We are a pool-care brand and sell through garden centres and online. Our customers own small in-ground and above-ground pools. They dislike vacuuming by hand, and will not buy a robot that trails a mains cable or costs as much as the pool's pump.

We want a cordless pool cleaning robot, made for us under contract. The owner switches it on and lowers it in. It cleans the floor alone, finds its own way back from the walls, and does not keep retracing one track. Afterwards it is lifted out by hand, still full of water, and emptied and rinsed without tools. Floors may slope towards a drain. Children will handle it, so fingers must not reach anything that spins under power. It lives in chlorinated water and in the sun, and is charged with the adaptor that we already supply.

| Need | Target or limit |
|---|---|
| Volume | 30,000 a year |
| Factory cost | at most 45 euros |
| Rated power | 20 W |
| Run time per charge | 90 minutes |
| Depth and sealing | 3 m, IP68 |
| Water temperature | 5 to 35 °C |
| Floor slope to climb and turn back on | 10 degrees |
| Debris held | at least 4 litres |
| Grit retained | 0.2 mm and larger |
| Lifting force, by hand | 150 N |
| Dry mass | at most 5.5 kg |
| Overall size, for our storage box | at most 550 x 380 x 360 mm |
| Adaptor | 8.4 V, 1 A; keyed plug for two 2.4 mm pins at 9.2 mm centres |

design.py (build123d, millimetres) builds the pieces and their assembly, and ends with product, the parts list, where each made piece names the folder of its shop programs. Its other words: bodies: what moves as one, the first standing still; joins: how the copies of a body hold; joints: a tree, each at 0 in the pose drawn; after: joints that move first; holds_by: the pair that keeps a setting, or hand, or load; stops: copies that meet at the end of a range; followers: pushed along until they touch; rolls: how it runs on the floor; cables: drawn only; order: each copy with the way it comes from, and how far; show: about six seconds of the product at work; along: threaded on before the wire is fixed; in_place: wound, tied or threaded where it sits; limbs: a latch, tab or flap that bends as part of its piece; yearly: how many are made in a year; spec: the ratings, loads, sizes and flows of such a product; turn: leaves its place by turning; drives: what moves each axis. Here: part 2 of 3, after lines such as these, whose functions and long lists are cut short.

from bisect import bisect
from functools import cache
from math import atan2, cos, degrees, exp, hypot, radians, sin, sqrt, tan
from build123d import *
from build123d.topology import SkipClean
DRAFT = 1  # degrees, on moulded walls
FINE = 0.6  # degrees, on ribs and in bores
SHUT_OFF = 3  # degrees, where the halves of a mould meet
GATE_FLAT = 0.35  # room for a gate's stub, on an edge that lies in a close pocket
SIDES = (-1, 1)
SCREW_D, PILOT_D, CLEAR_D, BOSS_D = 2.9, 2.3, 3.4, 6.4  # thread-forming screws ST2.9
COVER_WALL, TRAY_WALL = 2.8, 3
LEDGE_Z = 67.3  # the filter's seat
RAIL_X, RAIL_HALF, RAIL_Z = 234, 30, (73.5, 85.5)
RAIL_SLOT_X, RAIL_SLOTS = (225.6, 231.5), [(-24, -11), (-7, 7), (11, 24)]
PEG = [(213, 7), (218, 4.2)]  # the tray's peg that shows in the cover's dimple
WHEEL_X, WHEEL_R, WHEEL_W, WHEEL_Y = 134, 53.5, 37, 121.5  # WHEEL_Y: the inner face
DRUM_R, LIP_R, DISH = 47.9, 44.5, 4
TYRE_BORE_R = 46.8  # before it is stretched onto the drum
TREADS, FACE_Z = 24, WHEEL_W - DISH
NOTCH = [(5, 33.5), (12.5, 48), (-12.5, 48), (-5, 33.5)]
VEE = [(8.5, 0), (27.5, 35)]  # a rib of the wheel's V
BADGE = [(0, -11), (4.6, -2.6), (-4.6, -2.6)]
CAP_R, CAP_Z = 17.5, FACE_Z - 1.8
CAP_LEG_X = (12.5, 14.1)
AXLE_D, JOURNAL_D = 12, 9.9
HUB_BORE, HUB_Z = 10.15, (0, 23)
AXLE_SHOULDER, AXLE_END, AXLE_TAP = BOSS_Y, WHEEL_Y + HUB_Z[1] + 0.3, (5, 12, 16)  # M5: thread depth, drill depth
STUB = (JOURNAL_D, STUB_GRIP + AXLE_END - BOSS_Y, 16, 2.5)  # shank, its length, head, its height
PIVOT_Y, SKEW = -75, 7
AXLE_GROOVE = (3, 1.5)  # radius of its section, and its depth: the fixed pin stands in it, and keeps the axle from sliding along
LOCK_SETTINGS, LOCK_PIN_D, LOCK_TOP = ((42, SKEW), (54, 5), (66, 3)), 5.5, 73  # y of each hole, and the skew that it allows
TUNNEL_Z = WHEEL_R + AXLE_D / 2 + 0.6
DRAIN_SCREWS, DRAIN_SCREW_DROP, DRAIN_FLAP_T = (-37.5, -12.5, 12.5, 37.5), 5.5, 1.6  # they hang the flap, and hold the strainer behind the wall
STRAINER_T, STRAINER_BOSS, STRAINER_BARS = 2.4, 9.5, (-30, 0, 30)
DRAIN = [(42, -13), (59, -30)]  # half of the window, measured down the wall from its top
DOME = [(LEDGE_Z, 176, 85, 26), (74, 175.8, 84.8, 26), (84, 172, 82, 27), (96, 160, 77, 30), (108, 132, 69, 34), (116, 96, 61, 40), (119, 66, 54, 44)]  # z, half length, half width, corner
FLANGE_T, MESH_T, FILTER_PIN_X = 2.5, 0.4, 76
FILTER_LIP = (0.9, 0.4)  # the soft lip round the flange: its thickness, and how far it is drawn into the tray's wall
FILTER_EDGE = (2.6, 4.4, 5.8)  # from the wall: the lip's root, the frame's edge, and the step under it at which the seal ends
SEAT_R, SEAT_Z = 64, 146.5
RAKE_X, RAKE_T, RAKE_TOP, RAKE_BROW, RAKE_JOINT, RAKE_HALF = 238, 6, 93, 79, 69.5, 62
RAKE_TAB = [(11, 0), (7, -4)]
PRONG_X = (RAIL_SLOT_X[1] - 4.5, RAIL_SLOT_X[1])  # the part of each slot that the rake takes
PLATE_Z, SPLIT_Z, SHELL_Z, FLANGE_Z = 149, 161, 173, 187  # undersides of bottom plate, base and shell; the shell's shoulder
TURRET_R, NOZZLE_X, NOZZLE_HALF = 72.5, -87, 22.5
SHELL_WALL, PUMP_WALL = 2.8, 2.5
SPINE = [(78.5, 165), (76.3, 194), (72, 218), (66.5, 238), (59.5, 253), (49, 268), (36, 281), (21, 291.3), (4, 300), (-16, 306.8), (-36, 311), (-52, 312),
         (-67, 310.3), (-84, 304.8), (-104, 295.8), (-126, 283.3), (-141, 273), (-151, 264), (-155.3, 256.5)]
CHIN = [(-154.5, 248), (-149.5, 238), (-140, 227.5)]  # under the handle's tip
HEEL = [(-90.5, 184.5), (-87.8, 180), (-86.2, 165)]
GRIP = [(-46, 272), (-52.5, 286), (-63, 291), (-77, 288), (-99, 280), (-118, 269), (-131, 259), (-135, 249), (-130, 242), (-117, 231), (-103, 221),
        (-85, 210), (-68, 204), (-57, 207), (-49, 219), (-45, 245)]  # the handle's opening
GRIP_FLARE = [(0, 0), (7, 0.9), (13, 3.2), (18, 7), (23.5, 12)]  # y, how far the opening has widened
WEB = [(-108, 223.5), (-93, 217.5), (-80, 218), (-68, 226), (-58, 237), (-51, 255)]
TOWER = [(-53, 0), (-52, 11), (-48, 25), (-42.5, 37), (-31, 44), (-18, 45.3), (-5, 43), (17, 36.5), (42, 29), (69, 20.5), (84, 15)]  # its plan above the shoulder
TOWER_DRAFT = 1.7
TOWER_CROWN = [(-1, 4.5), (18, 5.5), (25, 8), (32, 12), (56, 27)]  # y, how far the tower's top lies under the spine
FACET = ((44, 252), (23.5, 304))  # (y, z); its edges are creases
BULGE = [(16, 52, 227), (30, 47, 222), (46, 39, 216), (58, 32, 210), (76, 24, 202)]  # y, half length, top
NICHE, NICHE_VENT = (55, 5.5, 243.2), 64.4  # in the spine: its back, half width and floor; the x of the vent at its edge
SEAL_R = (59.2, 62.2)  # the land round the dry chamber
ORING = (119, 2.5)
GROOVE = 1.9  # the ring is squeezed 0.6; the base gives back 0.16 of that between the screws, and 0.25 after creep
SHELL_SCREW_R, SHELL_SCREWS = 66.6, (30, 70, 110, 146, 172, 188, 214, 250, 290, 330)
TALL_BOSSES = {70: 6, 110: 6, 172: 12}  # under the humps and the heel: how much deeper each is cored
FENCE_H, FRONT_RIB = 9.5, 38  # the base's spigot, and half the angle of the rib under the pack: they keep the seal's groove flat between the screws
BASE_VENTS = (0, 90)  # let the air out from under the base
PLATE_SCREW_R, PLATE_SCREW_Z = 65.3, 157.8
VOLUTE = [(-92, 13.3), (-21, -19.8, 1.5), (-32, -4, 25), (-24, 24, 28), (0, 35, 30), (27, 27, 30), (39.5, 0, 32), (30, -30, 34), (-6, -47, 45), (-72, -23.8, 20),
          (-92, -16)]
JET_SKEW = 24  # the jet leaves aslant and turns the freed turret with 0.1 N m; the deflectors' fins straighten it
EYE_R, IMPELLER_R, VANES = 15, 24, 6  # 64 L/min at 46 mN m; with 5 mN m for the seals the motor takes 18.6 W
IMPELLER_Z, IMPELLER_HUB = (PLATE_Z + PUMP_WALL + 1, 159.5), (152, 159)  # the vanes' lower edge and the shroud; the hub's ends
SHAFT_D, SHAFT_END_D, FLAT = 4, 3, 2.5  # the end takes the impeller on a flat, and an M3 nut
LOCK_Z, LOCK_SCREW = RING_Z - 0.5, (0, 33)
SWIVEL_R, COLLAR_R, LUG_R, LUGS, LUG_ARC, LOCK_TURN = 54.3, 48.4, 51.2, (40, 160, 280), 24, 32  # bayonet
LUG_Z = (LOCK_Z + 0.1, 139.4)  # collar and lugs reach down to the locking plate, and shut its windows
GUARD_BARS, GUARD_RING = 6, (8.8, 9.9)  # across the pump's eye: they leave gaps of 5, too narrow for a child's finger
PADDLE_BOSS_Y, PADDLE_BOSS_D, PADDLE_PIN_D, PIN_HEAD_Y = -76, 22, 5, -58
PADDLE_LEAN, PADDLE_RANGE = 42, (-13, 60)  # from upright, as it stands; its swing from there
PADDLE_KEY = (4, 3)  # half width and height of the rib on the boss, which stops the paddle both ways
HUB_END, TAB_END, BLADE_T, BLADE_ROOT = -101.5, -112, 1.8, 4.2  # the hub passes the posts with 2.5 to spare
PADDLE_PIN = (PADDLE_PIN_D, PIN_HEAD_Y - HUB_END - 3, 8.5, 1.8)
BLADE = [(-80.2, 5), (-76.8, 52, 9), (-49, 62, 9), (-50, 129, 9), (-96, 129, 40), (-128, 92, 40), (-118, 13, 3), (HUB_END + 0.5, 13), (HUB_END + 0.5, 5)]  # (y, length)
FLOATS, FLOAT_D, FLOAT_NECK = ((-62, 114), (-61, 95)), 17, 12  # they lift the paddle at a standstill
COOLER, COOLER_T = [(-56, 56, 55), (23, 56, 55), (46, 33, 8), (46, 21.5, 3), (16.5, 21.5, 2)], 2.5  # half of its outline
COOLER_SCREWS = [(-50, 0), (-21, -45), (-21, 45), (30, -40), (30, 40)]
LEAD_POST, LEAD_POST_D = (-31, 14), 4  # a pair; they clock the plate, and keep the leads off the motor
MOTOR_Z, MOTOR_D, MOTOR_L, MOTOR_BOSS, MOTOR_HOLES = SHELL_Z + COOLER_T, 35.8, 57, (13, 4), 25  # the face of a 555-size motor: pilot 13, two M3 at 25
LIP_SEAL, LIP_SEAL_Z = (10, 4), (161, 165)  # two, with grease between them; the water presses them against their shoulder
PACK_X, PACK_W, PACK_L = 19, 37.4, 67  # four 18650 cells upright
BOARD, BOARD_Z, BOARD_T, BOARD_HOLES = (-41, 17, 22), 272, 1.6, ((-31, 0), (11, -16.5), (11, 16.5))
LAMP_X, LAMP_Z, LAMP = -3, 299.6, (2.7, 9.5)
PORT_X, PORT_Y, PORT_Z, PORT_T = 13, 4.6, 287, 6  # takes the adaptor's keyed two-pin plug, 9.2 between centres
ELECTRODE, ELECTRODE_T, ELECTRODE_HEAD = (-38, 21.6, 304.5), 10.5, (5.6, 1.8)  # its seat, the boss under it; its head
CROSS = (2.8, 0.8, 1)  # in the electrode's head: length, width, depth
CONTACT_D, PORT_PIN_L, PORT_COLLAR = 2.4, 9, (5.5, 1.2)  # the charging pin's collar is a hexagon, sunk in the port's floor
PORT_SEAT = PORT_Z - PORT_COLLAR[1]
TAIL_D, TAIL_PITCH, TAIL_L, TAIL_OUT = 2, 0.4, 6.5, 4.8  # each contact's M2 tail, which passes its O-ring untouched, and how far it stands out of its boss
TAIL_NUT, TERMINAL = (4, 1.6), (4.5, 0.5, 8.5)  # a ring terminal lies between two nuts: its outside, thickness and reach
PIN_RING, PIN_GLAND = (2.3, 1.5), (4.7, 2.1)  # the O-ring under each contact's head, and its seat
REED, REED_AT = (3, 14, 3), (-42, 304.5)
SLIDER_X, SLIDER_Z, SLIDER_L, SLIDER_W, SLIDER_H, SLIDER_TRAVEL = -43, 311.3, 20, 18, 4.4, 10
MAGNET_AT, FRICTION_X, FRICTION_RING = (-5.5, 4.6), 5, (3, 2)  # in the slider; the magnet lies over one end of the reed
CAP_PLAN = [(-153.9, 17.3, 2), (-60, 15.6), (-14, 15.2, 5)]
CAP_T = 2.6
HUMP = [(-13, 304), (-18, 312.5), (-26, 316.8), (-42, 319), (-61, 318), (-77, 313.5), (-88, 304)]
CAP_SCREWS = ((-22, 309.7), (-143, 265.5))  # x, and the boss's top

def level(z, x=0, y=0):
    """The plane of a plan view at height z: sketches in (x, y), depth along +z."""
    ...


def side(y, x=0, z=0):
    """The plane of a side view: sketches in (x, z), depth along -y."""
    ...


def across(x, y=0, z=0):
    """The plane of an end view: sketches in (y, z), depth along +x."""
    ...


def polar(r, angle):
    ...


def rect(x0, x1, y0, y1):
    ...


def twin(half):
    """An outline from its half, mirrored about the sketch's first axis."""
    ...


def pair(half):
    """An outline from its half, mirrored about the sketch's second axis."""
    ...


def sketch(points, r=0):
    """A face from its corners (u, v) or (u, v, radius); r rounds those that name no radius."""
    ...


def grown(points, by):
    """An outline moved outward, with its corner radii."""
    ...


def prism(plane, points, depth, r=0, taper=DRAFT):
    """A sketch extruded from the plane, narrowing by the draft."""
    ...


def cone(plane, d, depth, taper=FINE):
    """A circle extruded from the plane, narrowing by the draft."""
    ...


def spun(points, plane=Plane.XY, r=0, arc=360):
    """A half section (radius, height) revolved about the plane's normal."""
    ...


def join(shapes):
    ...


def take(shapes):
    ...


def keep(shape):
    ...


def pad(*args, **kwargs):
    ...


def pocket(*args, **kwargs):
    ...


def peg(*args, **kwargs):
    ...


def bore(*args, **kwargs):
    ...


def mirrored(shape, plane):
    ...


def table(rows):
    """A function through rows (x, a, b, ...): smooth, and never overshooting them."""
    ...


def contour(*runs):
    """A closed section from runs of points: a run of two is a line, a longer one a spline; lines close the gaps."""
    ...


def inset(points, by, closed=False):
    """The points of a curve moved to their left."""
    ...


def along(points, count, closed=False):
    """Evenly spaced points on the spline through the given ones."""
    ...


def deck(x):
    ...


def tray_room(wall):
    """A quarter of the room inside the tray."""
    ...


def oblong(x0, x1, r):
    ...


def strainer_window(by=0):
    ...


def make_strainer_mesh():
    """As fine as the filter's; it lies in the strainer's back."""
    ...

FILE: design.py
def make_drain_strainer():
    with BuildPart() as part:
        pad(level(0), pair([(43, -1.5, 3), (69, -34, 2)]), -STRAINER_T)
        pocket(level(0), strainer_window(), -STRAINER_T)
        for y in STRAINER_BARS:
            pad(level(0, y), rect(-1.5, 1.5, DRAIN[1][1] - 1, DRAIN[0][1] + 1), -STRAINER_T)
        take(make_strainer_mesh())
        for y in DRAIN_SCREWS:
            peg(level(-1, y, -DRAIN_SCREW_DROP), BOSS_D, 1 - STRAINER_BOSS)
            bore(level(0, y, -DRAIN_SCREW_DROP), PILOT_D + 0.1, -STRAINER_BOSS)
    return part.part


def dome(out=0):
    """The filter's dome, or a skin that far outside it."""
    rows = list(zip(DOME, (0, 0.15, 0.45, 0.8, 0.95, 1, 1)))
    ring = lambda z, x, y, r, by: level(z) * sketch(rect(-x - by, x + by, -y - by, y + by), r + by).wire()
    return Solid.make_loft([ring(z + out * up, x, y, r, out * sqrt(1 - (0.85 * up) ** 2)) for (z, x, y, r), up in rows], ruled=True)


@cache
def tray_plan():
    """The tray's wall at the filter's lip."""
    quarter = tray_room(TRAY_WALL) & prism(level(LEDGE_Z + FILTER_LIP[0] / 2), rect(-1, 230, -1, 170), 1, taper=0)
    wall = [edge.translate((0, 0, -FILTER_LIP[0] / 2)) for edge in quarter.faces().sort_by(Axis.Z)[0].edges() if min(edge.center().X, edge.center().Y) > 1]
    wall += [edge.mirror(Plane.XZ) for edge in wall]
    return Wire.combine(wall + [edge.mirror(Plane.YZ) for edge in wall], 0.01)[0]


def filter_layer(gap, z0, z1):
    """A layer of the filter's flange between two heights above its seat, with that gap to the tray's wall and pegs."""
    runs = [edge for edge in tray_plan().offset_2d(-gap).order_edges() if edge.length > 0.3]
    outline = Wire([Edge.make_spline([*(run @ (k / 8) for k in range(8)), after @ 0]) for run, after in zip(runs, [*runs[1:], runs[0]])])
    with BuildPart() as part:
        join(Solid.extrude(Face(outline).translate((0, 0, z0)), (0, 0, z1 - z0)))
        with PolarLocations(0, 2):
            pocket(level(LEDGE_Z - 1), grown(twin(PEG), gap), FLANGE_T + 2, r=1.2 + gap, taper=0)
    return part.part


def filter_flange():
    _, edge, step = FILTER_EDGE
    return filter_layer(edge, FLANGE_T / 2, FLANGE_T) + filter_layer(step, 0, FLANGE_T / 2)


def make_filter_seal():
    thick, bite = FILTER_LIP
    with BuildPart() as part:
        join([filter_layer(-bite, 0, thick), filter_layer(FILTER_EDGE[0], thick, FLANGE_T)])
        take(filter_flange())
    return part.part


def filter_cage():
    """Flange and ribs, before the dome is taken out of them."""
    top = DOME[-1][0]
    with BuildPart() as cage:
        for x in (-124, -FILTER_PIN_X, 0, FILTER_PIN_X, 124):
            pad(level(LEDGE_Z + 1, x), rect(-2.6, 2.6, -100, 100), 60, taper=FINE)
        pad(level(LEDGE_Z + 1), rect(-190, 190, -2.6, 2.6), 60, taper=FINE)
        peg(level(top - 1), 102, 8)
        bore(level(top + 7), 92, -7.5)
        pad(level(LEDGE_Z + 1), rect(-190, 190, -100, 100), FLANGE_T + 2, taper=0)
        keep(dome(2.6))
        join(filter_flange())
        for x in (-FILTER_PIN_X, FILTER_PIN_X):
            peg(level(top - 1, x), 4.2, deck(FILTER_PIN_X + 2) - COVER_WALL - 0.4 - top + 1)
    return cage.part


def make_filter_frame():
    with BuildPart() as part:
        join(filter_cage())
        take(dome())
    return part.part


def make_filter_mesh():
    with BuildPart() as part:
        join(dome())
        take(dome(-MESH_T))
    return part.part


def clip_windows():
    """The steel that forms each barb's shoulder passes through the clip's top."""
    edge, (slot0, slot1), deep = RAIL_SLOTS[2][1] - 0.35, PRONG_X, RAKE_TOP - RAIL_Z[0] + 0.15
    lean = deep * tan(radians(SHUT_OFF))
    return [prism(level(RAKE_TOP), grown(rect(slot0 + 0.95, slot1 - 0.45, sign * edge, sign * (edge + 1.7)), lean), -deep, taper=SHUT_OFF) for sign in SIDES]


def make_rake_clip():
    """It hangs on the front rail as drawn, and is turned round for the rear."""
    x0, x1, (low, high), (slot0, slot1) = RAKE_X, RAKE_X + RAKE_T, RAIL_Z, PRONG_X
    edge = RAIL_SLOTS[2][1] - 0.35
    section = [(slot0 - 1.2, high), (slot0 - 1, RAKE_TOP - 1, 1), (x1 - 3, RAKE_TOP - 1, 3), (x1 + 0.7, RAKE_BROW, 1), (x1 + 0.15, RAKE_BROW - 2), (x1, RAKE_JOINT),
        (x0 - 3, RAKE_JOINT), (RAIL_X + 0.3, high)]
    prong = [(edge - 3, high + 4.5), (edge - 1.8, low - 3), (edge - 0.6, low - 3), (edge + 0.95, low - 0.9), (edge + 0.97, low - 0.15), (edge + 0.1, low - 0.15),
        (edge + 0.1, high + 4.5)]
    with BuildPart() as part:
        pad(side(RAIL_HALF), section, 2 * RAIL_HALF, taper=0)
        keep(prism(level(RAKE_TOP), rect(220, 250, -RAIL_HALF, RAIL_HALF), -40, taper=FINE))
        join(prism(across(x1, 0, RAKE_JOINT), pair(RAKE_TAB), -2, taper=0) & prism(level(RAKE_JOINT), rect(x1 - 1.9, x1, -15, 15), -5))
        pocket(level(RAKE_JOINT), rect(x0, x1 - 2.4, -27, 27), 15, taper=FINE)
        pocket(level(RAKE_JOINT), rect(slot0 - 3, RAIL_X + 1.9, -27.6, 27.6), high + 4 - RAKE_JOINT, taper=FINE)
        pad(level(high + 4.5), rect(slot0 + 0.35, slot1 - 0.35, -6.45, 6.45), -13.5, r=0.6)
        for sign in SIDES:
            join(prism(across(slot0), [(sign * y, z) for y, z in prong], slot1 - slot0, taper=0) & prism(level(high + 4.5), rect(slot0 + 0.9, slot1 - 0.4, -30, 30), -20, taper=FINE))
        pocket(level(RAKE_JOINT + 14), rect(x0 + 0.25, x0 + 2, -26.7, 26.7), 6)
        take(clip_windows())
        pocket(level(RAKE_TOP), rect(slot0 + 1.2, slot1 - 1.2, -5, 5), -8, r=0.4)  # cores out the middle prong
    return part.part


def make_rake_blade():
    x0, x1 = RAKE_X, RAKE_X + RAKE_T
    with BuildPart() as part:
        pad(across(x1), pair([(RAIL_HALF - 0.3, RAKE_JOINT), (RAIL_HALF - 0.3, 24, 30), (RAKE_HALF, 11, 1), (RAKE_HALF, 4)]), -RAKE_T + 0.1)
        pocket(side(80), [(x0 - 1, 0), (x0 + 3, 0), (x0 + 2.6, 58), (x0 - 1, 68)], 160, taper=0)
        pocket(across(x1, 0, RAKE_JOINT), grown(pair(RAKE_TAB), 0.3), -2, taper=0)
        pad(across(x1 - 2.2), rect(-27.2, 27.2, RAKE_JOINT - 1, RAKE_JOINT + 12), 2 - RAKE_T)  # the tongue in the clip
        pad(side(RAKE_HALF + 0.3), rect(x0 + 2.4, x1 + 0.9, 2, 6), 2 * RAKE_HALF + 0.6, r=1.8, taper=0)
    return part.part


# ---------------------------------------------------------------- wheels and axles; a wheel's z runs outward from its inner face
def vee(by):
    """The field between the ribs of the V, grown."""
    (x0, y0), (x1, y1) = VEE
    return grown(pair([(x0, y0), (2 * x1 - x0, 2 * y1 - y0)]), by)


def make_wheel():
    web, cup = FACE_Z - 2.5, HUB_Z[1]
    with BuildPart() as dish:
        peg(level(WHEEL_W + 0.01), 2 * LIP_R - 3.4, -DISH - 0.01, 12)
        with PolarLocations(0, 3):
            pocket(level(FACE_Z - 1), grown(NOTCH, 2), 6, r=3.5, taper=3)
        take(prism(level(FACE_Z - 1), vee(1.1), 6) - prism(level(WHEEL_W + 1), vee(-0.7), -6, taper=3))
        take(spun([(0, FACE_Z - 1), (22.5, FACE_Z - 1), (18.6, WHEEL_W - 1), (0, WHEEL_W - 1)]) - prism(level(FACE_Z - 2), vee(0), 8, taper=0))
    with BuildPart() as face:
        peg(level(FACE_Z), 2 * LIP_R, DISH, DRAFT)
        with PolarLocations(0, 3):
            pocket(level(WHEEL_W), NOTCH, -DISH, r=2)
        take(dish.part)
    with BuildPart() as part:
        join(spun([(HUB_BORE / 2, cup / 2), (HUB_BORE / 2 + 0.12, 0), (8, 0), (8.3, cup - 2.4), (18.2, cup - 2.4), (18.5, web - 2.2), (20, web), (DRUM_R - 2.6, web),
            (DRUM_R - 2.2, 0), (DRUM_R + 0.3, 0), (DRUM_R - 0.1, FACE_Z, 0.6),
                  (15.9, FACE_Z), (15.7, cup), (HUB_BORE / 2 + 0.12, cup)]))
        join(face.part)
        with PolarLocations(0, 8, 22.5):
            join(prism(level(web + 0.5), rect(7, DRUM_R - 1.5, -0.9, 0.9), -web + 4, taper=0.55) - cone(level(cup - 1), 34, 15, 0))
        bore(level(WHEEL_W), 2 * CAP_R + 0.5, CAP_Z - WHEEL_W, DRAFT)
        for sign in SIDES:
            pocket(level(cup), rect(sign * (CAP_LEG_X[0] - 1.2), sign * (CAP_LEG_X[1] + 0.15), -3.4, 3.4), -2.5, taper=0)
    return part.part


def make_tyre():
    with BuildPart() as groove:
        for z, way in ((-0.5, 1), (WHEEL_W + 0.5, -1)):
            pad(level(z), rect(WHEEL_R - 3.6, WHEEL_R + 3, -2.5, 2.5), way * 11.5, r=0.8, taper=1.5)
            pad(level(z + way * 9.5), rect(WHEEL_R - 1.8, WHEEL_R + 3, -0.6, 2), way * (WHEEL_W / 2 - 9))
    with BuildPart() as part:
        join(spun([(TYRE_BORE_R + 0.3, 0), (WHEEL_R - 2, 0, 3), (WHEEL_R - 0.3, 9, 30), (WHEEL_R - 0.03, 16), (WHEEL_R, WHEEL_W / 2), (WHEEL_R - 0.03, 21),
            (WHEEL_R - 0.4, 27, 20), (WHEEL_R - 2.6, WHEEL_W - 0.5, 4),
                  (LIP_R + 0.2, WHEEL_W - 0.5), (LIP_R + 0.1, FACE_Z), (TYRE_BORE_R - 0.1, FACE_Z)]))
        with PolarLocations(0, 3):
            join(prism(level(FACE_Z), grown(NOTCH, -0.2), DISH - 0.5, r=2) & cone(level(FACE_Z), 2 * TYRE_BORE_R + 0.4, DISH, 0))
            pocket(level(WHEEL_W - 0.5), pair([(2.6, 36.5), (8, 47)]), -1, r=1.2, taper=20)
        with PolarLocations(0, TREADS, 180 / TREADS):
            take(groove.part)
    return part.part


def make_hub_cap():
    (x0, x1), catch = CAP_LEG_X, HUB_Z[1] - 2.5
    with BuildPart() as part:
        peg(level(CAP_Z), 2 * CAP_R, WHEEL_W - 1 - CAP_Z, DRAFT)
        join(prism(level(FACE_Z), vee(1.1), DISH) & cone(level(FACE_Z), 2 * CAP_R - 0.2, DISH, DRAFT))
        pad(level(FACE_Z), grown(BADGE, 2), DISH + 0.3, r=1.5)
        pocket(level(WHEEL_W + 0.5), vee(-0.7), -DISH - 0.5, r=1, taper=3)
        take(cone(level(CAP_Z), 2 * CAP_R - 6, 2.4) & prism(level(CAP_Z), rect(-15, 15, -15, -4.5), 3))
        pocket(level(WHEEL_W + 0.3), BADGE, -2.4, r=0.5, taper=0)
        bore(level(FACE_Z, 0, 8.5), 3.6, -2, 0)
        pocket(level(FACE_Z, 0, CAP_R), rect(-1.5, 1.5, -1.6, 1), -2, taper=0)
        pocket(level(WHEEL_W, 0, GATE_FLAT - CAP_R), rect(-6, 6, -2, 0.1), CAP_Z - WHEEL_W)
        for sign in SIDES:
            leg = [(x0 - 0.15, FACE_Z + 1), (x0 + 0.1, catch - 2.6), (x1 - 0.5, catch - 2.6), (x1 + 0.7, catch - 0.6), (x1 + 0.7, catch), (x1, catch), (x1, FACE_Z + 1)]
            join(prism(side(3), [(sign * x, z) for x, z in leg], 6, taper=0) & prism(level(FACE_Z + 1), rect(-20, 20, -3, 3), -20, taper=FINE))
    return part.part


def make_cap_plug():
    with BuildPart() as part:
        pad(level(0), grown(BADGE, 0.03), 2.4, r=0.53, taper=0)
        pocket(level(0, *BADGE[0]), rect(-2, 2, -1, 0.8 + GATE_FLAT), 2.4, taper=0)
    return part.part


def headed_pin(d, length, head_d, head_t):
    """The head's bearing face lies at z = 0, the shank below it."""
    lead = min(0.12 * d, 0.6)
    with BuildPart() as part:
        join(spun([(0, -length), (d / 2 - lead, -length), (d / 2, -length + lead), (d / 2, 0), (head_d / 2, 0), (head_d / 2, head_t, head_t / 2.5), (0, head_t)]))
    return part.part


def make_stub_axle():
    return headed_pin(*STUB)


def make_rear_axle():
    m, thread, deep = AXLE_TAP
    core, r = (m - 0.8) / 2, JOURNAL_D / 2
    end = [(AXLE_D / 2, AXLE_SHOULDER - 0.3), (AXLE_D / 2 - 0.3, AXLE_SHOULDER), (r, AXLE_SHOULDER), (r, AXLE_END - 0.5), (r - 0.5, AXLE_END), (m / 2, AXLE_END),
           (m / 2, AXLE_END - thread), (core, AXLE_END - thread), (core, AXLE_END - deep), (0, AXLE_END - deep - core * tan(radians(31)))]
    with BuildPart() as part:
        join(spun(twin(end)))
        with Locations((0, 0, -PIVOT_Y)):
            Torus(AXLE_D / 2 + AXLE_GROOVE[0] - AXLE_GROOVE[1], AXLE_GROOVE[0], mode=Mode.SUBTRACT)
    return part.part


def make_hole_plug():
    """It closes a setting's hole while the locking pin stands in another; its head seats on z = 0."""
    r = LOCK_PIN_D / 2
    with BuildPart() as part:
        join(spun([(0, -8), (r - 0.6, -8), (r, -7), (r + 0.08, 0), (4.5, 0), (4.4, 5, 1), (0, 5)]))
    return part.part


def make_locking_pin():
    """Its collar seats on z = 0."""
    reach = LOCK_TOP - WHEEL_R + AXLE_D / 2
    with BuildPart() as part:
        join(spun([(0, -reach), (LOCK_PIN_D / 2 - 0.7, -reach), (LOCK_PIN_D / 2, -reach + 1.2), (LOCK_PIN_D / 2, 0), (4.5, 0), (4.5, 2, 0.6), (0, 2)]))
        join(spun(rect(4.6, 7, -1.2, 1.2), across(0, 0, 8), r=0.9))
        pocket(across(-LOCK_PIN_D), rect(-0.9, 0.9, TUNNEL_Z + 2.5 - LOCK_TOP, -0.3), 2 * LOCK_PIN_D, r=0.8, taper=0)  # the shank springs in its hole
    return part.part


# ---------------------------------------------------------------- turret shell: its half at +y, then mirrored
def band_y(z):
    """Half the width of spine and handle."""
    return NOZZLE_HALF - 0.03 * (z - SHELL_Z)


@cache
def spine(under=0):
    return inset(along(SPINE, 37), under)


def spine_z(x):
    return table(sorted(spine()[5:]))(x)

def band_ring(short, under, wall=0):
    """A side section of spine and handle, that far inside their side face (None: on the middle plane)."""
    lay = lambda run: [(x, 0 if short is None else band_y(z) - short, z) for x, z in run]
    top = spine(under)
    if wall:
        top = [p for p in top if p[0] > -48]
        return contour(lay([(top[0][0], 160), *top[1:-1], (-43, top[-1][1])]), lay([(-44.6, 160)]))
    top = [(top[0][0], SPINE[0][1]), *top[1:-3], *[tuple(a + (b - a) * f for a, b in zip(p, q)) for p, q, f in zip(top[-3:], spine()[-3:], (0.2, 0.55, 1))]]
    return contour(lay(top), lay([top[-1], *CHIN]), lay(HEEL[:2]), lay(HEEL[2:]))


def grip_hole(wall=0):
    ring = lambda y, wide: side(y) * Wire([Edge.make_spline([Vector(p) for p in inset(along(GRIP, 36, True), -wide - wall, True)], periodic=True, parameters=list(range(37)))])
    return Solid.make_loft([ring(y, wide) for y, wide in [(-2, -0.2), *GRIP_FLARE[1:]]])


def tower(wall=0):
    """The tower between the shoulder and the facets."""
    plan = along(TOWER, 25)

    def ring(z, flared):
        out = inset(plan, flared - wall - (z - 200) * tan(radians(TOWER_DRAFT)))
        return level(z) * contour([(out[0][0], -2), *out[1:-1], (90, out[-1][1])], [(90, -2)])

    def crown(y, under):
        top = inset(along(SPINE, 37)[:25], under + wall)
        return side(y) * contour([(top[0][0], 160), *top[1:]], [(top[-1][0], 160)])

    (y0, z0), (y1, z1) = FACET
    low = FLANGE_Z - 1 - wall * 1.2
    foot = Solid.make_loft([ring(low + up, out) for up, out in ((0, 7.5), (2, 4.2), (5.5, 1.7), (10.5, 0.4), (17, 0))])
    whole = foot.fuse(Solid.make_loft([ring(low + 17, 0), ring(320, 0)], ruled=True), glue=True)
    facet = prism(across(-70), [(2 * y0 - y1 - wall * 1.08, 2 * z0 - z1), (2 * y1 - y0 - wall * 1.08, 2 * z1 - z0), (90, 2 * z1 - z0), (90, 2 * z0 - z1)], 170, taper=0)
    return (whole - facet) & Solid.make_loft([crown(y - 2 * (y < 0), under) for y, under in TOWER_CROWN])


def bulge(wall=0):
    """The hump on each side of the tower."""
    def ring(y, half, top):
        rise, low = top - FLANGE_Z, FLANGE_Z - 2
        run = [(-half - 6, low), (-half + 1, FLANGE_Z + 0.13 * rise), (-0.74 * half, FLANGE_Z + 0.52 * rise), (-0.42 * half, FLANGE_Z + 0.86 * rise), (0, top)]
        run = inset(run + [(-x, z) for x, z in run[-2::-1]], -wall)
        return side(y) * contour(run, [(run[-1][0], 176), (run[0][0], 176)])

    return Solid.make_loft([ring(*row) for row in BULGE])


def foot(z, under=0, nose=True, neck=True):
    """The plan of the turret's foot, that far inside its edge."""
    r, half = TURRET_R - under, NOZZLE_HALF - under
    front = [polar(r, -21), (77 - under, -18.5 + under / 2), (78 - under, 0), (77 - under, 18.5 - under / 2), polar(r, 21)] if nose else [(r, 0)]
    rear = [polar(r, 153), (-72, 26.5 - under), (-81.5, half), (NOZZLE_X + under, half)] if neck else [polar(r, 153), (-72, 26.5 - under), (-84, half - 1.2)]
    rear += [(x, -y) for x, y in reversed(rear)]
    edges = [Edge.make_line(a, b) for run in (front, rear) for a, b in zip(run, run[1:])]
    edges += [Edge.make_three_point_arc(front[-1], (0, r), rear[0]), Edge.make_three_point_arc(rear[-1], (0, -r), front[0])]
    return level(z) * Wire(edges)


def foot_block(z0, z1, under0, under1, **kind):
    return Solid.make_loft([foot(z0, under0, **kind), foot(z1, under1, **kind)], ruled=True)


def gland(x, y, z, through):
    """A contact's hole, with the seat of its O-ring."""
    r, deep, hole = PIN_GLAND[0] / 2, PIN_GLAND[1], CONTACT_D / 2 + 0.06
    return spun([(0, 0), (r + 0.12, 0), (r, -0.3), (r, -deep), (hole, -deep), (hole + 0.08, -through - 0.5), (0, -through - 0.5)], level(z, x, y))


def make_turret_shell():
    w, half_space = SHELL_WALL, prism(level(SHELL_Z), rect(-170, 100, 0, 90), 160, taper=0)
    drum = lambda under: cone(level(170).rotated((0, 0, -90)), 2 * (TURRET_R - under), 150, 1.4)
    with BuildPart() as outside:
        join(Solid.make_loft([band_ring(None, 0), band_ring(3.5, 0)], ruled=True).fuse(Solid.make_loft([band_ring(3.5 * (1 - sin(radians(a))), 3.5 * (1 - cos(radians(a))))
            for a in (0, 20, 40, 60, 80)]), glue=True))
        take(grip_hole())
        join(tower() & drum(3.7))
        join(prism(side(1.4), rect(-112, -48, 198, 258), 3, taper=0) & Solid.extrude(side(2) * Face(contour(WEB, [(-49, 250), (-49, 199), (-75, 199)], [(-109, 221)])), (0, -4, 0)))
        steps = ((SHELL_Z, 0), (FLANGE_Z - 3.5, 0.4), (FLANGE_Z - 1.7, 0.9), (FLANGE_Z - 0.4, 2.2), (FLANGE_Z, 4))
        join(Solid.make_loft([foot(z, under, nose=False, neck=False) for z, under in steps], ruled=True))
        join(bulge() & drum(0.3))
        keep(half_space)
    with BuildPart() as channel:  # under the handle, open to the rear
        run = [(-170, 160), (-170, 255.3), (-139.5, 255.3), (-138.6, 243), (-100, 235), (-70, 215), (-62, 205), (-40, 204), (-40, 160)]
        pad(side(30), run, 32, taper=0)
        keep(prism(across(-180), [(-3, 150), (band_y(150) - w, 150), (band_y(270) - w, 270), (-3, 270)], 150, taper=0))
        pocket(level(257), [(-139.2, 6), (-145.6, 18), (-145.6, 30), (-130, 30), (-130, 6)], -8.5)
        take(grip_hole(w))
    with BuildPart() as room, SkipClean():
        join(tower(w) & drum(3.7 + w))
        join(Solid.make_loft([Pos(0, -2) * band_ring(None, w - 0.2, w), band_ring(w + 0.4, w - 0.2, w)], ruled=True))
        join(foot_block(SHELL_Z - 2, FLANGE_Z - w, w - 0.2, w + 0.3, nose=False, neck=False))
        join(bulge(w) & drum(w + 0.3))
        join(channel.part)
        take(spun([(SEAL_R[0], 170), (SEAL_R[1], 170), (SEAL_R[1] + 0.9, 262), (SEAL_R[0] - 0.9, 262)], level(0).rotated((0, 0, -90))))
        for y in (0, 9.7):  # ribs in the handle's heel
            take(prism(side(y + 2), [(-86, 170), (-87, 186), (-104, 214), (-104, 222), (-60.3, 210), (-60.3, 170)], 4, taper=0)
                & prism(across(-110, y), pair([(0.65, 170), (1.2, 225)]), 55, taper=0))
        for a in SHELL_SCREWS[:5]:
            pocket(level(FLANGE_Z - 1 + 19 * (a in TALL_BOSSES)).rotated((0, 0, a)), rect(SEAL_R[1] - 1.5, TURRET_R + 1, -2.97, 2.97), -36, taper=FINE)
        pocket(level(215), rect(-6.6, 6.6, 61, 80), FLANGE_Z - 0.5 - 215)
        pocket(level(270), rect(NICHE[0] - 2.6, 80, -NICHE[1] - 2.5, NICHE[1] + 2.5), NICHE[2] - 2.5 - 270)
        pocket(level(310, PORT_X), twin([(-8, 12.4, 3), (8, 12.4, 3), (8, 5.6), (18, 5.6)]), PORT_Z - 4 - 310)
        bore(level(PORT_Z, PORT_X, PORT_Y), 7.6, -PORT_T)
        pocket(level(310), rect(LAMP_X - 5, LAMP_X + 5, -12, 12), LAMP_Z - 2.4 - 310, r=3)
        bore(level(312, CAP_SCREWS[0][0]), BOSS_D + 0.6, -13)
        pocket(level(ELECTRODE[2] + 2, *ELECTRODE[:2]), rect(-3.8, 3.8, -5.9, 3.8), -ELECTRODE_T - 2, r=3.4, taper=FINE)
        for x, y in BOARD_HOLES[::2]:
            bore(level(312, x, y), BOSS_D + 0.1, BOARD_Z - 312)
        pocket(level(312, REED_AT[0]), rect(-6, REED[0] / 2 + 1.8, -10, REED[1] / 2 + 2), REED_AT[1] - 312)
        pocket(level(295), rect(27, 48, 8, 10.6), SHELL_Z + PACK_L + 2.1 - 295, taper=0.55)  # holds the pack down
    with BuildPart() as gutter:  # in the handle's top, under the cap
        join(Solid.make_loft([level(258) * sketch([(-150.5, -3), (-150.5, 15.6), (-68, 12.8), (-68, -3)]).wire(),
            level(318) * sketch([(-151.2, -3), (-151.2, 16.2), (-67.3, 13.4), (-67.3, -3)]).wire()], ruled=True))
        take(grip_hole(w))
        pocket(level(250), rect(-128, -60, -5, 30), 12, taper=0)
        bore(level(250, CAP_SCREWS[1][0]), BOSS_D + 0.6, CAP_SCREWS[1][1] - 250)
    with BuildPart() as half, SkipClean():
        join(outside.part)
        take(room.part)
        take(gutter.part.solids().sort_by(SortBy.VOLUME)[-1])
        pocket(level(254), rect(-150, -147.2, -7, 7), 5, r=0.6)  # drains the handle's tip
        pad(level(SLIDER_Z - 2.3), rect(-44, -33.2, -5, 8.9), 3, r=1)  # the slider's bed
        pocket(level(316), rect(-65, -31, -10, 10), SLIDER_Z - 316)
        for x, band in ((-50.4, (1, 6.6)), (-49.2, (8.4, 14.6))):  # cores out the handle's root
            take(prism(level(313), rect(-65.3, x, *band), -23.5, r=1) - grip_hole(w))
            pocket(level(313), rect(-53, -45.8, band[0] + 0.3, band[1] - 0.3), -5.8, r=1)
        peg(level(307, CAP_SCREWS[0][0]), BOSS_D, CAP_SCREWS[0][1] - 307)
        for x, top in CAP_SCREWS:
            bore(level(top, x), PILOT_D + 0.1, -8.8)
        pocket(level(215), rect(-4.1, 4.1, 63.2, 80), FLANGE_Z + 2 - 215, r=3)
        bore(level(FLANGE_Z + 3, 0, 67), 3, -5)
        pocket(level(270), rect(NICHE[0], 80, -NICHE[1], NICHE[1]), NICHE[2] - 270, r=3)
        bore(level(NICHE[2] + 3, NICHE_VENT), 2.2, -7)
        bore(level(NICHE[2], NICHE[0] + 4.2), 3, -1)
        for a in SHELL_SCREWS[:5]:
            bore(level(SHELL_Z, *polar(SHELL_SCREW_R, a)), PILOT_D + 0.1, 11.3 + TALL_BOSSES.get(a, 0))
        peg(level(FLANGE_Z - 2.5, *polar(SHELL_SCREW_R - 1.5, SHELL_SCREWS[0])), 8.5, 5.5, 4)
        peg(level(FLANGE_Z + 2, *polar(SHELL_SCREW_R - 1.5, SHELL_SCREWS[0])), 2.6, 4, 4)
        for a in (0, 45, 135):  # drain notches
            pocket(level(SHELL_Z).rotated((0, 0, a)), rect(68, 80, -2.4, 2.4), 1.8)
        for x, y in BOARD_HOLES[::2]:
            bore(level(BOARD_Z, x, y), PILOT_D + 0.1, 9.3)
        pocket(level(REED_AT[1], REED_AT[0]), rect(-REED[0] / 2 - 0.1, REED[0] / 2 + 0.1, -9, REED[1] / 2 + 0.1), REED[2], taper=0)
        pocket(level(310, LAMP_X), rect(-LAMP[0] - 0.2, LAMP[0] + 0.2, -LAMP[1] - 0.2, LAMP[1] + 0.2), LAMP_Z - 310, r=LAMP[0], taper=FINE)
        bore(level(LAMP_Z, LAMP_X), 4.3, -3)
        peg(level(ELECTRODE[2] - 5.5, *ELECTRODE[:2]), 7.3, 5.5)  # a collar gives the electrode's seal its wall
        bore(level(ELECTRODE[2] + 6, *ELECTRODE[:2]), ELECTRODE_HEAD[0] + 0.5, -6)
        take(gland(*ELECTRODE, ELECTRODE_T))
        pocket(level(304, PORT_X), [(-5, 0.7), (22, 0.7), (22, 2.9), (5, 2.9), (5, 9.4, 3.5), (-5, 9.4, 3.5)], PORT_Z - 304, taper=FINE)
        pocket(level(PORT_Z, PORT_X, PORT_Y), hexagon(PORT_COLLAR[0] + 0.2), -PORT_COLLAR[1], taper=0)
        take(gland(PORT_X, PORT_Y, PORT_SEAT, PORT_T))
        keep(half_space)
    with BuildPart() as shell, SkipClean():
        join(mirrored(half.part, Plane.XZ))
        pocket(level(304, PORT_X), rect(-5.3, 5.3, -9.7, -3.4), PORT_Z - 304, r=0.6, taper=FINE)  # the square side keys the plug
    return shell.part


def make_handle_cap():
    run = lambda out: inset(along(SPINE, 61), -out)[28:]

    def strip(y, out):
        top = run(out)
        return side(y) * contour(top, [(top[-1][0] - 0.3, 250), (top[0][0], 250)])

    hump = lambda y, under: side(y) * contour(inset(along(HUMP, 15), under), [(-80, 298), (-20, 298)])
    seat, (front_x, front_top), (rear_x, rear_top) = run(0.15), *CAP_SCREWS
    front, rear = SLIDER_X + SLIDER_L / 2, SLIDER_X - SLIDER_L / 2 - SLIDER_TRAVEL
    with BuildPart() as under:
        join(Solid.extrude(side(25) * Face(contour(seat, [(-160, 240), (seat[0][0] + 1, 240)])), (0, -50, 0)))
        pocket(level(285, rear_x), oblong(-4, 4, 5.1), rear_top - 285)
        peg(level(300, front_x), BOSS_D + 0.6, front_top - 300)
        pad(level(308), rect(rear - 0.1, front + 0.1, -SLIDER_W / 2 - 0.3, SLIDER_W / 2 + 0.3), SLIDER_Z + SLIDER_H + 0.15 - 308, taper=FINE)
        pad(level(303), rect(-76, rear - 2, -9, 9), 8.3, r=2)
        pad(level(303), rect(front + 1.9, front_x - 4.6, -10, 10), 11.2, r=0.8)
        for sign in SIDES:
            pad(level(303), rect(front_x - 6, front_x + 2, sign * 5.2, sign * 10), 8.8, r=0.8)
    with BuildPart() as part:
        join(Solid.make_loft([strip(y, CAP_T - 1.5 * (abs(y) / 18) ** 3) for y in (-18, -14, -8, 0, 8, 14, 18)]))
        join(Solid.make_loft([hump(y, by) for y, by in ((-14.6, 7), (-13.4, 2.6), (-10.5, 0.5), (-5, 0.05), (5, 0.05), (10.5, 0.5), (13.4, 2.6), (14.6, 7))]))
        take(under.part)
        keep(prism(level(250), grown(twin(CAP_PLAN), 0.6), 75, taper=FINE))
        pocket(level(322), rect(SLIDER_X - SLIDER_TRAVEL - 2.6, SLIDER_X + 2.6, -8, 8), -7, r=1.5, taper=4)
        for x, top in CAP_SCREWS:
            bore(level(top + 14, x), 6.4, 2 - 14, DRAFT)
            bore(level(top + 2, x), CLEAR_D, -2.5)
        pocket(level(285, rear_x), oblong(-9, 4, 3.5), rear_top + 2 - 285)  # the rear screw lies at the bottom of a slot
    return part.part


def make_slider():
    with BuildPart() as part:
        pad(level(0), rect(-SLIDER_L / 2, SLIDER_L / 2, -SLIDER_W / 2, SLIDER_W / 2), SLIDER_H, r=1, taper=FINE)
        pad(across(-2, 0, SLIDER_H - 1), pair([(7.2, 0), (7, 6.4, 1.5)]), 4, taper=0)
        keep(prism(level(SLIDER_H), rect(-2, 2, -8, 8), 6, taper=4).fuse(prism(level(-1), rect(-20, 20, -20, 20), SLIDER_H + 1, taper=0)))
        for sign in SIDES:  # the magnet takes either hole
            bore(level(0, MAGNET_AT[0], sign * MAGNET_AT[1]), 5.91, 3.1, 0)
            pocket(level(0, 0, sign * 4.7), rect(-0.8, 0.8, -1.4, 1.4), 5, r=0.5, taper=FINE)
        take(spun(rect(FRICTION_RING[0] / 2 - 0.1, FRICTION_RING[0] / 2 + 2.4, -1, 1.5), level(0, FRICTION_X)))  # for the friction ring
    return part.part


def make_lamp_window():
    slope = (spine_z(LAMP_X + 3) - spine_z(LAMP_X - 3)) / 6
    top = spine_z(LAMP_X) - LAMP_Z + 0.3
    with BuildPart() as part:
        pad(level(0), rect(-LAMP[0], LAMP[0], -LAMP[1], LAMP[1]), 6, r=LAMP[0] - 0.1)
        pocket(side(12), [(-4, top - 4 * slope), (4, top + 4 * slope), (4, 8), (-4, 8)], 24, taper=0)
        pocket(level(6, 0, LAMP[1] - GATE_FLAT), rect(-4, 4, -0.1, 2), -6)
        peg(level(0), 4.1, BOARD_Z + 10.2 - LAMP_Z)  # light pipe
    return part.part


def contact_shank(grip):
    """The half section below a contact's head, for a boss of that length: a smooth land for the seal, then the tail."""
    r, tail, tip = CONTACT_D / 2, TAIL_D / 2, -grip - TAIL_OUT
    return [(0, tip), (tail - 0.3, tip), (tail, tip + 0.3), (tail, tip + TAIL_L), (r, tip + TAIL_L + 0.5), (r, 0)]


def cross_recess():
    long, wide = CROSS[0] / 2, CROSS[1] / 2
    return twin([(long, wide), (wide, wide), (wide, long), (-wide, long), (-wide, wide), (-long, wide)])


def make_water_electrode():
    d, high = ELECTRODE_HEAD
    with BuildPart() as part:
        join(spun([*contact_shank(ELECTRODE_T), (d / 2, 0), (d / 2, high, high / 2), (0, high)]))
        pocket(level(high), cross_recess(), -CROSS[2], taper=0)
    return part.part


def port_pin():
    """The half section above a charging pin's collar."""
    r, high = CONTACT_D / 2, PORT_COLLAR[1]
    return [(r, high), (r, high + PORT_PIN_L - 0.5), (r - 0.5, high + PORT_PIN_L), (0, high + PORT_PIN_L)]


def hexagon(flats):
    return [polar(flats / sqrt(3), a) for a in range(0, 360, 60)]


def make_charging_pin():
    with BuildPart() as part:
        join(spun(contact_shank(PORT_T - PORT_COLLAR[1]) + port_pin()))
        pad(level(0), hexagon(PORT_COLLAR[0]), PORT_COLLAR[1], taper=0)
    return part.part


# ---------------------------------------------------------------- pump: turret base, bottom plate, impeller, swivel
def paddle_saddles(up):
    """Half of the paddle's split bearing, above (1) or below (-1) the joint: its outer boss with the key, its inner web, and what is cut from them."""
    axis, depth, (half, high) = side(0, 0, SPLIT_Z), 9.8, PADDLE_KEY
    boss = cone(axis.offset(-PADDLE_BOSS_Y + 1), PADDLE_BOSS_D, -12, 0) & prism(level(SPLIT_Z), rect(-20, 20, PADDLE_BOSS_Y, -40), up * 12)
    key = cone(axis.offset(-PADDLE_BOSS_Y - 1), PADDLE_BOSS_D - 0.6, high + 2, 0) & prism(level(SPLIT_Z), rect(-half, half, PADDLE_BOSS_Y - high, -40), up * 12, taper=FINE)
    web = prism(level(SPLIT_Z + up * depth), rect(-6, 6, PIN_HEAD_Y - 3.2, PIN_HEAD_Y - 0.2), -up * depth)
    hollow = prism(level(SPLIT_Z), rect(-6, 6, PADDLE_BOSS_Y + 2.7, PADDLE_BOSS_Y + 11), up * 6.3)
    return boss + key, web, [cone(axis.offset(-PIN_HEAD_Y - 1), PADDLE_PIN_D + 0.3, 25, 0), hollow]


def duct_walls(joint):
    """The outlines of the volute's wall, of its tongue, and of the piece where it runs into the rim, up to that x."""
    return grown(VOLUTE, PUMP_WALL), [(-31, -13.6), (-26.5, -10.6), (-22, -16), (-27, -19)], [(-95, -40), (joint, -40), (joint, -20), (-95, -10)]


def make_turret_base():
    w = PUMP_WALL
    ceiling, groove = SHELL_Z - w, (ORING[0] + ORING[1]) / 2
    boss, web, cut = paddle_saddles(1)
    bore_r, seal_r, pilot_r = SEAL_R[0] - 0.25, LIP_SEAL[0] / 2, MOTOR_BOSS[0] / 2 + 0.05
    mouth, shoulder_z, well_z = LIP_SEAL_Z[0] - 0.4, LIP_SEAL_Z[1] + LIP_SEAL[1], MOTOR_Z - MOTOR_BOSS[1] - 1.1
    with BuildPart() as spaces:
        join(foot_block(SPLIT_Z - 1, ceiling, w, w + 0.2, nose=False))
        take([prism(level(SHELL_Z), outline, -15) for outline in duct_walls(-64.5)])
        pad(level(SPLIT_Z - 1), VOLUTE, ceiling - SPLIT_Z + 1)
        take(spun([(groove - 3.2, ceiling + 1), (groove - 3.1, ceiling - 1.6), (groove + 2.85, ceiling - 1.6), (groove + 2.95, ceiling + 1)]))
    with BuildPart() as part:
        join(foot_block(SPLIT_Z, SHELL_Z, 0.25, 0))
        take(spun([(TURRET_R - 0.2, 160), (TURRET_R - 0.1, 164), (80, 172), (90, 172), (90, 160)], level(0).rotated((0, 0, -25)), arc=50))
        join(boss)
        take(spaces.part)
        join(web)
        take(cut)
        take(spun([(71.8, SHELL_Z), (75, SHELL_Z), (74.9, SHELL_Z - 4.2), (71.9, SHELL_Z - 4.2)]) & prism(level(SHELL_Z), rect(60, 80, -19.6, 19.6), -5))
        take(spun(rect(groove - 1.65, groove + 1.65, SHELL_Z - GROOVE, SHELL_Z + 1)))
        join(spun([(bore_r - 2.3, SHELL_Z - 1), (bore_r, SHELL_Z - 1), (bore_r - 0.15, SHELL_Z + FENCE_H - 1), (bore_r - 0.8, SHELL_Z + FENCE_H),
            (bore_r - 2.15, SHELL_Z + FENCE_H)], level(0).rotated((0, 0, 25)), arc=310))
        join(spun([(groove - 1.3, ceiling - 1), (groove + 1.3, ceiling - 1), (groove + 1.1, SPLIT_Z - 3), (groove - 1.1, SPLIT_Z - 3)], level(0).rotated((0, 0, -FRONT_RIB)),
            arc=2 * FRONT_RIB))
        pad(level(SHELL_Z - 1), rect(PACK_X - 2, PACK_X - 0.2, -12, 12), MOTOR_Z - SHELL_Z + 0.5, taper=FINE)
        # The lip seals' seat, the pilot for the motor's nose and the wells for its screws
        join(spun([(0, mouth), (seal_r + 2.5, mouth), (seal_r + 2.7, ceiling - 2.5), (pilot_r + 2.4, ceiling - 1), (pilot_r + 2.5, ceiling + 0.5), (0, ceiling + 0.5)]))
        for sign in SIDES:
            peg(level(ceiling + 0.5, 0, sign * MOTOR_HOLES / 2), 10.4, -2.8, DRAFT)
            bore(level(SHELL_Z, 0, sign * MOTOR_HOLES / 2), 6.4, -2.8)
        take(spun([(0, mouth), (seal_r + 0.5, mouth), (seal_r, mouth + 0.8), (seal_r, shoulder_z), (SHAFT_D / 2 + 0.5, shoulder_z), (SHAFT_D / 2 + 0.5, well_z), (pilot_r, well_z),
            (pilot_r, SHELL_Z - 0.4), (pilot_r + 0.4, SHELL_Z), (0, SHELL_Z)]))
        for x, y in COOLER_SCREWS:  # blind
            peg(level(ceiling + 0.5, x, y), BOSS_D + 0.4, -8)
            bore(level(SHELL_Z, x, y), PILOT_D + 0.1, -8)
        for sign in SIDES:  # the posts for the leads, and the pack's cradle
            peg(level(SHELL_Z - 1, LEAD_POST[0], sign * LEAD_POST[1]), LEAD_POST_D, 22, DRAFT)
            edge = PACK_W / 2 + 0.15
            cradle = [(PACK_X - 1.9, edge - 10), (PACK_X - 0.15, edge - 10), (PACK_X - 0.15, edge - 4), (PACK_X + 4, edge), (PACK_X + 31, edge), (PACK_X + 33.5, edge - 1.6),
                (PACK_X + 34.8, edge), (PACK_X + 32, edge + 2), (PACK_X - 1.9, edge + 2)]
            pad(level(SHELL_Z - 1), [(x, sign * y) for x, y in cradle], 23, taper=0.55)
        for a in SHELL_SCREWS + BASE_VENTS:
            bore(level(ceiling, *polar(SHELL_SCREW_R, a)), CLEAR_D + 0.1, w + 1)
        for x, y in [polar(PLATE_SCREW_R, 45 + 90 * k) for k in range(4)]:
            peg(level(ceiling + 0.3, x, y), BOSS_D + 0.2, SPLIT_Z - 1 - ceiling - 0.3)
            bore(level(SPLIT_Z - 1, x, y), PILOT_D + 0.1, 8.6)
    return part.part


def lugs(z0, z1, r0, r1):
    """The bayonet that holds the turret in the cover."""
    return [spun(rect(r0, r1, z0, z1), level(0).rotated((0, 0, a - LUG_ARC / 2)), arc=LUG_ARC) for a in LUGS]


def windows(z, r0, r1):
    """The steel that forms the bayonet's bearing faces comes from that height."""
    def sector(z, a, wider):
        half = LUG_ARC / 2 + 0.5 + degrees(wider / r0)
        inner, outer = ([polar(r, a + turn) for turn in (-half, 0, half)] for r in (r0 - wider, r1 + wider))
        return level(z) * Wire([Edge.make_three_point_arc(*inner), Edge.make_line(inner[2], outer[2]), Edge.make_three_point_arc(*outer[::-1]), Edge.make_line(outer[0], inner[0])])

    return [Solid.make_loft([sector(LUG_Z[1], a, 0), sector(z, a, abs(z - LUG_Z[1]) * tan(radians(SHUT_OFF)))], ruled=True) for a in LUGS]


def lug_windows():
    """The steel that forms the top of each lug passes through the plate."""
    return windows(PLATE_Z + PUMP_WALL + 0.5, COLLAR_R - 0.4, LUG_R + 0.2)


def make_bottom_plate():
    w = PUMP_WALL
    bed, (boss, web, cut) = PLATE_Z + w, paddle_saddles(-1)
    dish = lambda under: spun([(0, PLATE_Z + under), (TURRET_R - 6.2 - under * 0.7, PLATE_Z + under, 3.5 - under), (TURRET_R - 0.3 - under, SPLIT_Z - 1.8 + under / 4),
        (TURRET_R - 0.25 - under, SPLIT_Z), (0, SPLIT_Z)])
    neck = lambda under: prism(level(SPLIT_Z), grown(twin([(-56, 37), (-72, 26.2, 15), (-81.5, NOZZLE_HALF - 0.25, 8), (NOZZLE_X + 0.25, NOZZLE_HALF - 0.25)]), -under),
        PLATE_Z + under - SPLIT_Z, taper=2)
    with BuildPart() as spaces:
        join([dish(w), neck(w)])
        take([prism(level(PLATE_Z), outline, 15) for outline in duct_walls(-61)])
        pad(level(SPLIT_Z), VOLUTE, bed - SPLIT_Z)
        for k in range(4):
            bore(level(PLATE_Z, *polar(PLATE_SCREW_R, 45 + 90 * k)), 12, 15, DRAFT)
    with BuildPart() as part:
        join([dish(0), neck(0)])
        join(boss)
        take(spaces.part)
        join(web)
        take(cut)
        pad(level(bed - 1, NOZZLE_X + 1.2, -3.8).rotated((0, 0, -JET_SKEW)), rect(0, 16, -1.4, 1.4), SHELL_Z - w - 0.2 - bed + 1, r=0.9, taper=FINE)  # the nozzle's vane
        bore(level(PLATE_Z), 2 * EYE_R, w + 1)
        join(spun([(COLLAR_R - 2.9, PLATE_Z + 1), (COLLAR_R - 0.15, PLATE_Z + 1), (COLLAR_R - 0.35, LUG_Z[0]), (COLLAR_R - 2.7, LUG_Z[0])]))
        join(lugs(*LUG_Z, COLLAR_R - 1, LUG_R))
        take(lug_windows())
        peg(level(PLATE_Z + 1, *LOCK_SCREW), BOSS_D + 0.3, LOCK_Z - PLATE_Z - 1)
        bore(level(LOCK_Z, *LOCK_SCREW), PILOT_D + 0.1, 11.5)
        for k in range(4):
            x, y = polar(PLATE_SCREW_R, 45 + 90 * k)
            bore(level(PLATE_Z, x, y), 8, PLATE_SCREW_Z - PLATE_Z, DRAFT)
            bore(level(PLATE_SCREW_Z, x, y), CLEAR_D, 4)
            bore(level(SPLIT_Z, x, y), BOSS_D + 0.3, -1, 0)
        for a in (61, 119, 241, 299):  # drain holes and notches
            bore(level(PLATE_Z - 1, *polar(66.5, a)), 4.4, 11)
            pocket(level(SPLIT_Z).rotated((0, 0, a)), rect(68, 75, -2.4, 2.4), -1.1)
    return part.part


def ledge_windows():
    return windows(LOCK_Z - 3.5, COLLAR_R - 0.1, LUG_R + 0.55)


def make_locking_plate():
    low, wall = LOCK_Z - 2.8, LUG_R + 0.4
    with BuildPart() as part:
        join(spun([(EYE_R + 0.2, low, 1), (SEAT_R - 1, low, 1), (SEAT_R - 1, LOCK_Z), (SWIVEL_R, LOCK_Z), (SWIVEL_R - 0.2, PLATE_Z - 0.8), (SWIVEL_R - 0.6, PLATE_Z - 0.3),
            (wall + 0.2, PLATE_Z - 0.3), (wall, LOCK_Z),
                  (EYE_R + 2.5, LOCK_Z), (EYE_R + 2.3, PLATE_Z - 0.3), (EYE_R + 0.2, PLATE_Z - 0.3), (EYE_R, LOCK_Z - 1)]))
        join(lugs(LUG_Z[1], LUG_Z[1] + 2.8, COLLAR_R + 0.2, wall + 1))
        for a in LUGS:  # the bayonet's end stops
            pad(level(LOCK_Z - 0.5).rotated((0, 0, a - LUG_ARC / 2)), rect(COLLAR_R + 0.4, wall + 1, -3.2, 0.4), LUG_Z[1] + 3 - LOCK_Z)
        take(ledge_windows())
        bore(level(LOCK_Z, *LOCK_SCREW), CLEAR_D + 0.2, -3)
        with PolarLocations(0, GUARD_BARS):  # they keep fingers from the impeller, and give the hand a grip
            pad(level(LOCK_Z - 0.5), rect(0, 44, -0.65, 0.65), -8.8, r=0.4, taper=FINE)
        peg(level(LOCK_Z - 0.5), 4, -8.8, DRAFT)
        r0, r1 = GUARD_RING
        join(spun([(r0, LOCK_Z - 0.5), (r1, LOCK_Z - 0.5), (r1 - 0.05, LOCK_Z - 5.5), (r0 + 0.05, LOCK_Z - 5.5)]))
    return part.part


def make_impeller():
    (low, shroud), (nose, back), r = IMPELLER_Z, IMPELLER_HUB, SHAFT_END_D / 2 + 0.05

    def vane(z, t, short):
        """Swept back to 23 degrees at the rim: the impeller turns clockwise."""
        spiral = [polar(10 + (IMPELLER_R - 10.8) * s, 95 * s - 8 * s * s) for s in [short + (1 - 2 * short) * k / 6 for k in range(7)]]
        return level(z) * contour(inset(spiral, t / 2), inset(spiral, -t / 2)[::-1])

    with BuildPart() as part:
        join(spun([(0, nose), (4.3, nose), (4.4, back - 2, 1), (8.6, back - 2), (11.1, shroud), (IMPELLER_R, shroud), (IMPELLER_R, shroud + 2), (10.3, shroud + 2), (7.8, back),
            (0, back)]))
        with PolarLocations(0, VANES):
            join(Solid.make_loft([vane(shroud + 0.5, 1.7, 0), vane(low, 1.4, 0.01)], ruled=True))
        take(cone(level(nose), 2 * r, back - nose, 0) & prism(level(nose), rect(-3, FLAT - SHAFT_END_D / 2 + 0.05, -3, 3), back - nose, taper=0))
        bore(level(back), 2 * r + 0.8, -0.9, 45)
    return part.part


def cooler_holes():
    """Diameter and place."""
    return [(MOTOR_BOSS[0] + 0.3, (0, 0)), *[(CLEAR_D + 0.2, at) for at in COOLER_SCREWS], *[(CLEAR_D, (0, s * MOTOR_HOLES / 2)) for s in SIDES],
        *[(LEAD_POST_D + 0.5, (LEAD_POST[0], s * LEAD_POST[1])) for s in SIDES]]


def make_cooling_plate():
    with BuildPart() as part:
        pad(level(0), twin(COOLER), COOLER_T, taper=0)
        for d, at in cooler_holes():
            bore(level(0, *at), d, COOLER_T, 0)
    return part.part


def make_board():
    """Its parts hang downward: it is fitted upside down."""
    x0, x1, half = BOARD
    with BuildPart() as part:
        pad(level(0), rect(x0, x1, -half, half), BOARD_T, r=3, taper=0)
        for x, y in BOARD_HOLES:
            bore(level(0, x, y), 3.2, BOARD_T, 0)
    return part.part

def make_paddle():
    """Upright, about its axis."""
    y0, (half, high) = PADDLE_BOSS_Y - 0.3, PADDLE_KEY
    axis = side(0)
    middle, swing = radians(PADDLE_LEAN - sum(PADDLE_RANGE) / 2), radians(PADDLE_RANGE[1] - PADDLE_RANGE[0]) / 2
    mouth = Plane((0, y0 - high, 0), (cos(middle), 0, -sin(middle)), (0, 1, 0))
    waist = (half - 0.1) / cos(swing)
    catch = radians(PADDLE_LEAN - PADDLE_RANGE[0] + DRAFT)  # the tab lies flat on the post when the blade is right back
    with BuildPart() as part:
        join(spun([(0, -y0), (10.9, -y0), (11, high + 0.2 - y0), (10.8, 13 - y0, 2), (6.9, 13.3 - y0), (6.8, -HUB_END - 2.5), (9.5, -HUB_END - 2.4), (9.5, -HUB_END),
            (0, -HUB_END)], axis))
        join(prism(across(-BLADE_ROOT), BLADE, 2 * BLADE_ROOT, taper=0) & prism(side(-40), pair([(BLADE_ROOT / 2, 0), (BLADE_T / 2, 70), (BLADE_T / 2, 135)]), 100, taper=0))
        take(spun([(4.4, -y0 - 1), (8.7, -y0 - 1), (8.4, 10.6 - y0), (4.7, 10.6 - y0)], axis))
        pocket(mouth, pair([(waist + 12 * tan(swing), -12), (waist, 0), (waist + 12 * tan(swing), 12)]), high + 1, taper=0)  # its flanks meet the key
        bore(side(y0), PADDLE_PIN_D - 0.03, y0 - HUB_END - 2.5, 0)
        pad(Plane((0, HUB_END + 0.5, 0), (sin(catch), 0, cos(catch)), (0, -1, 0)), rect(-6.5, 8.5, 0, 2.5), HUB_END - TAB_END + 0.5, r=0.5, taper=FINE)  # the tab that the post stops
        for y, z in FLOATS:
            bore(across(-2, y, z), FLOAT_NECK, 4, 0)
    return part.part


def make_paddle_pin():
    return headed_pin(*PADDLE_PIN)


def make_float():
    r, neck, t = FLOAT_D / 2, FLOAT_NECK / 2 + 0.1, BLADE_T / 2
    with BuildPart() as part:
        join(spun(twin([(neck, t), (r, t + 0.1, 0.8), (r - 0.2, r - 0.3, 6), (0, r)])))
    return part.part


# ---------------------------------------------------------------- bought parts
def pan_screw(d, length, head_d, head_h, point):
    with BuildPart() as part:
        join(spun([(0, -length), (d / 2 * (0.2 if point > 1 else 0.8), -length), (d / 2, -length + point), (d / 2, 0), (head_d / 2, 0), (head_d / 2, head_h, head_h * 0.55),
            (0, head_h)]))
        for turn in (0, 90):
            pocket(level(head_h).rotated((0, 0, turn)), rect(-d / 2, d / 2, -d / 8, d / 8), -head_h / 2, taper=0)
    return part.part


def tapping_screw(d, length):
    return pan_screw(d, length, 1.9 * d, 0.83 * d, 0.8 * d)


def ring(inner, outer, thick):
    with BuildPart() as part:
        join(spun(rect(inner / 2, outer / 2, 0, thick)))
    return part.part


def rod(d, length):
    with BuildPart() as part:
        Cylinder(d / 2, length, align=(Align.CENTER, Align.CENTER, Align.MIN))
        chamfer(part.edges().filter_by(GeomType.CIRCLE), 0.3)
    return part.part


def o_ring(inner, cord):
    with BuildPart() as part:
        Torus((inner + cord) / 2, cord / 2)
    return part.part


def nut(d, flats, high, collar=0):
    with BuildPart() as part:
        pad(level(0), hexagon(flats), high, taper=0)
        if collar:
            peg(level(high), flats - 0.3, collar, 14)
        bore(level(0), d, high + collar, 0)
    return part.part


def make_ring_terminal():
    """Its crimp barrel lies along +x."""
    outer, t, reach = TERMINAL
    with BuildPart() as part:
        peg(level(0), outer, t, 0)
        pad(level(0), rect(0, reach - 3, -0.8, 0.8), t, taper=0)
        peg(across(reach, 0, t / 2), 2.2, -4, 0)
        bore(level(0), TAIL_D + 0.2, t, 0)
        bore(across(reach, 0, t / 2), 1.3, -3, 0)
    return part.part


def make_lip_seal():
    outer, high = LIP_SEAL
    with BuildPart() as part:
        join(spun([(SHAFT_D / 2 + 0.2, high), (outer / 2 + 0.12, high), (outer / 2 + 0.12, 0), (outer / 2 - 1, 0), (outer / 2 - 1, high - 1.2), (SHAFT_D / 2 + 1.1, high - 1.2),
            (SHAFT_D / 2 + 1.1, 0.5), (SHAFT_D / 2 + 0.1, 0.5), (SHAFT_D / 2 - 0.1, 1.2)]))
    return part.part
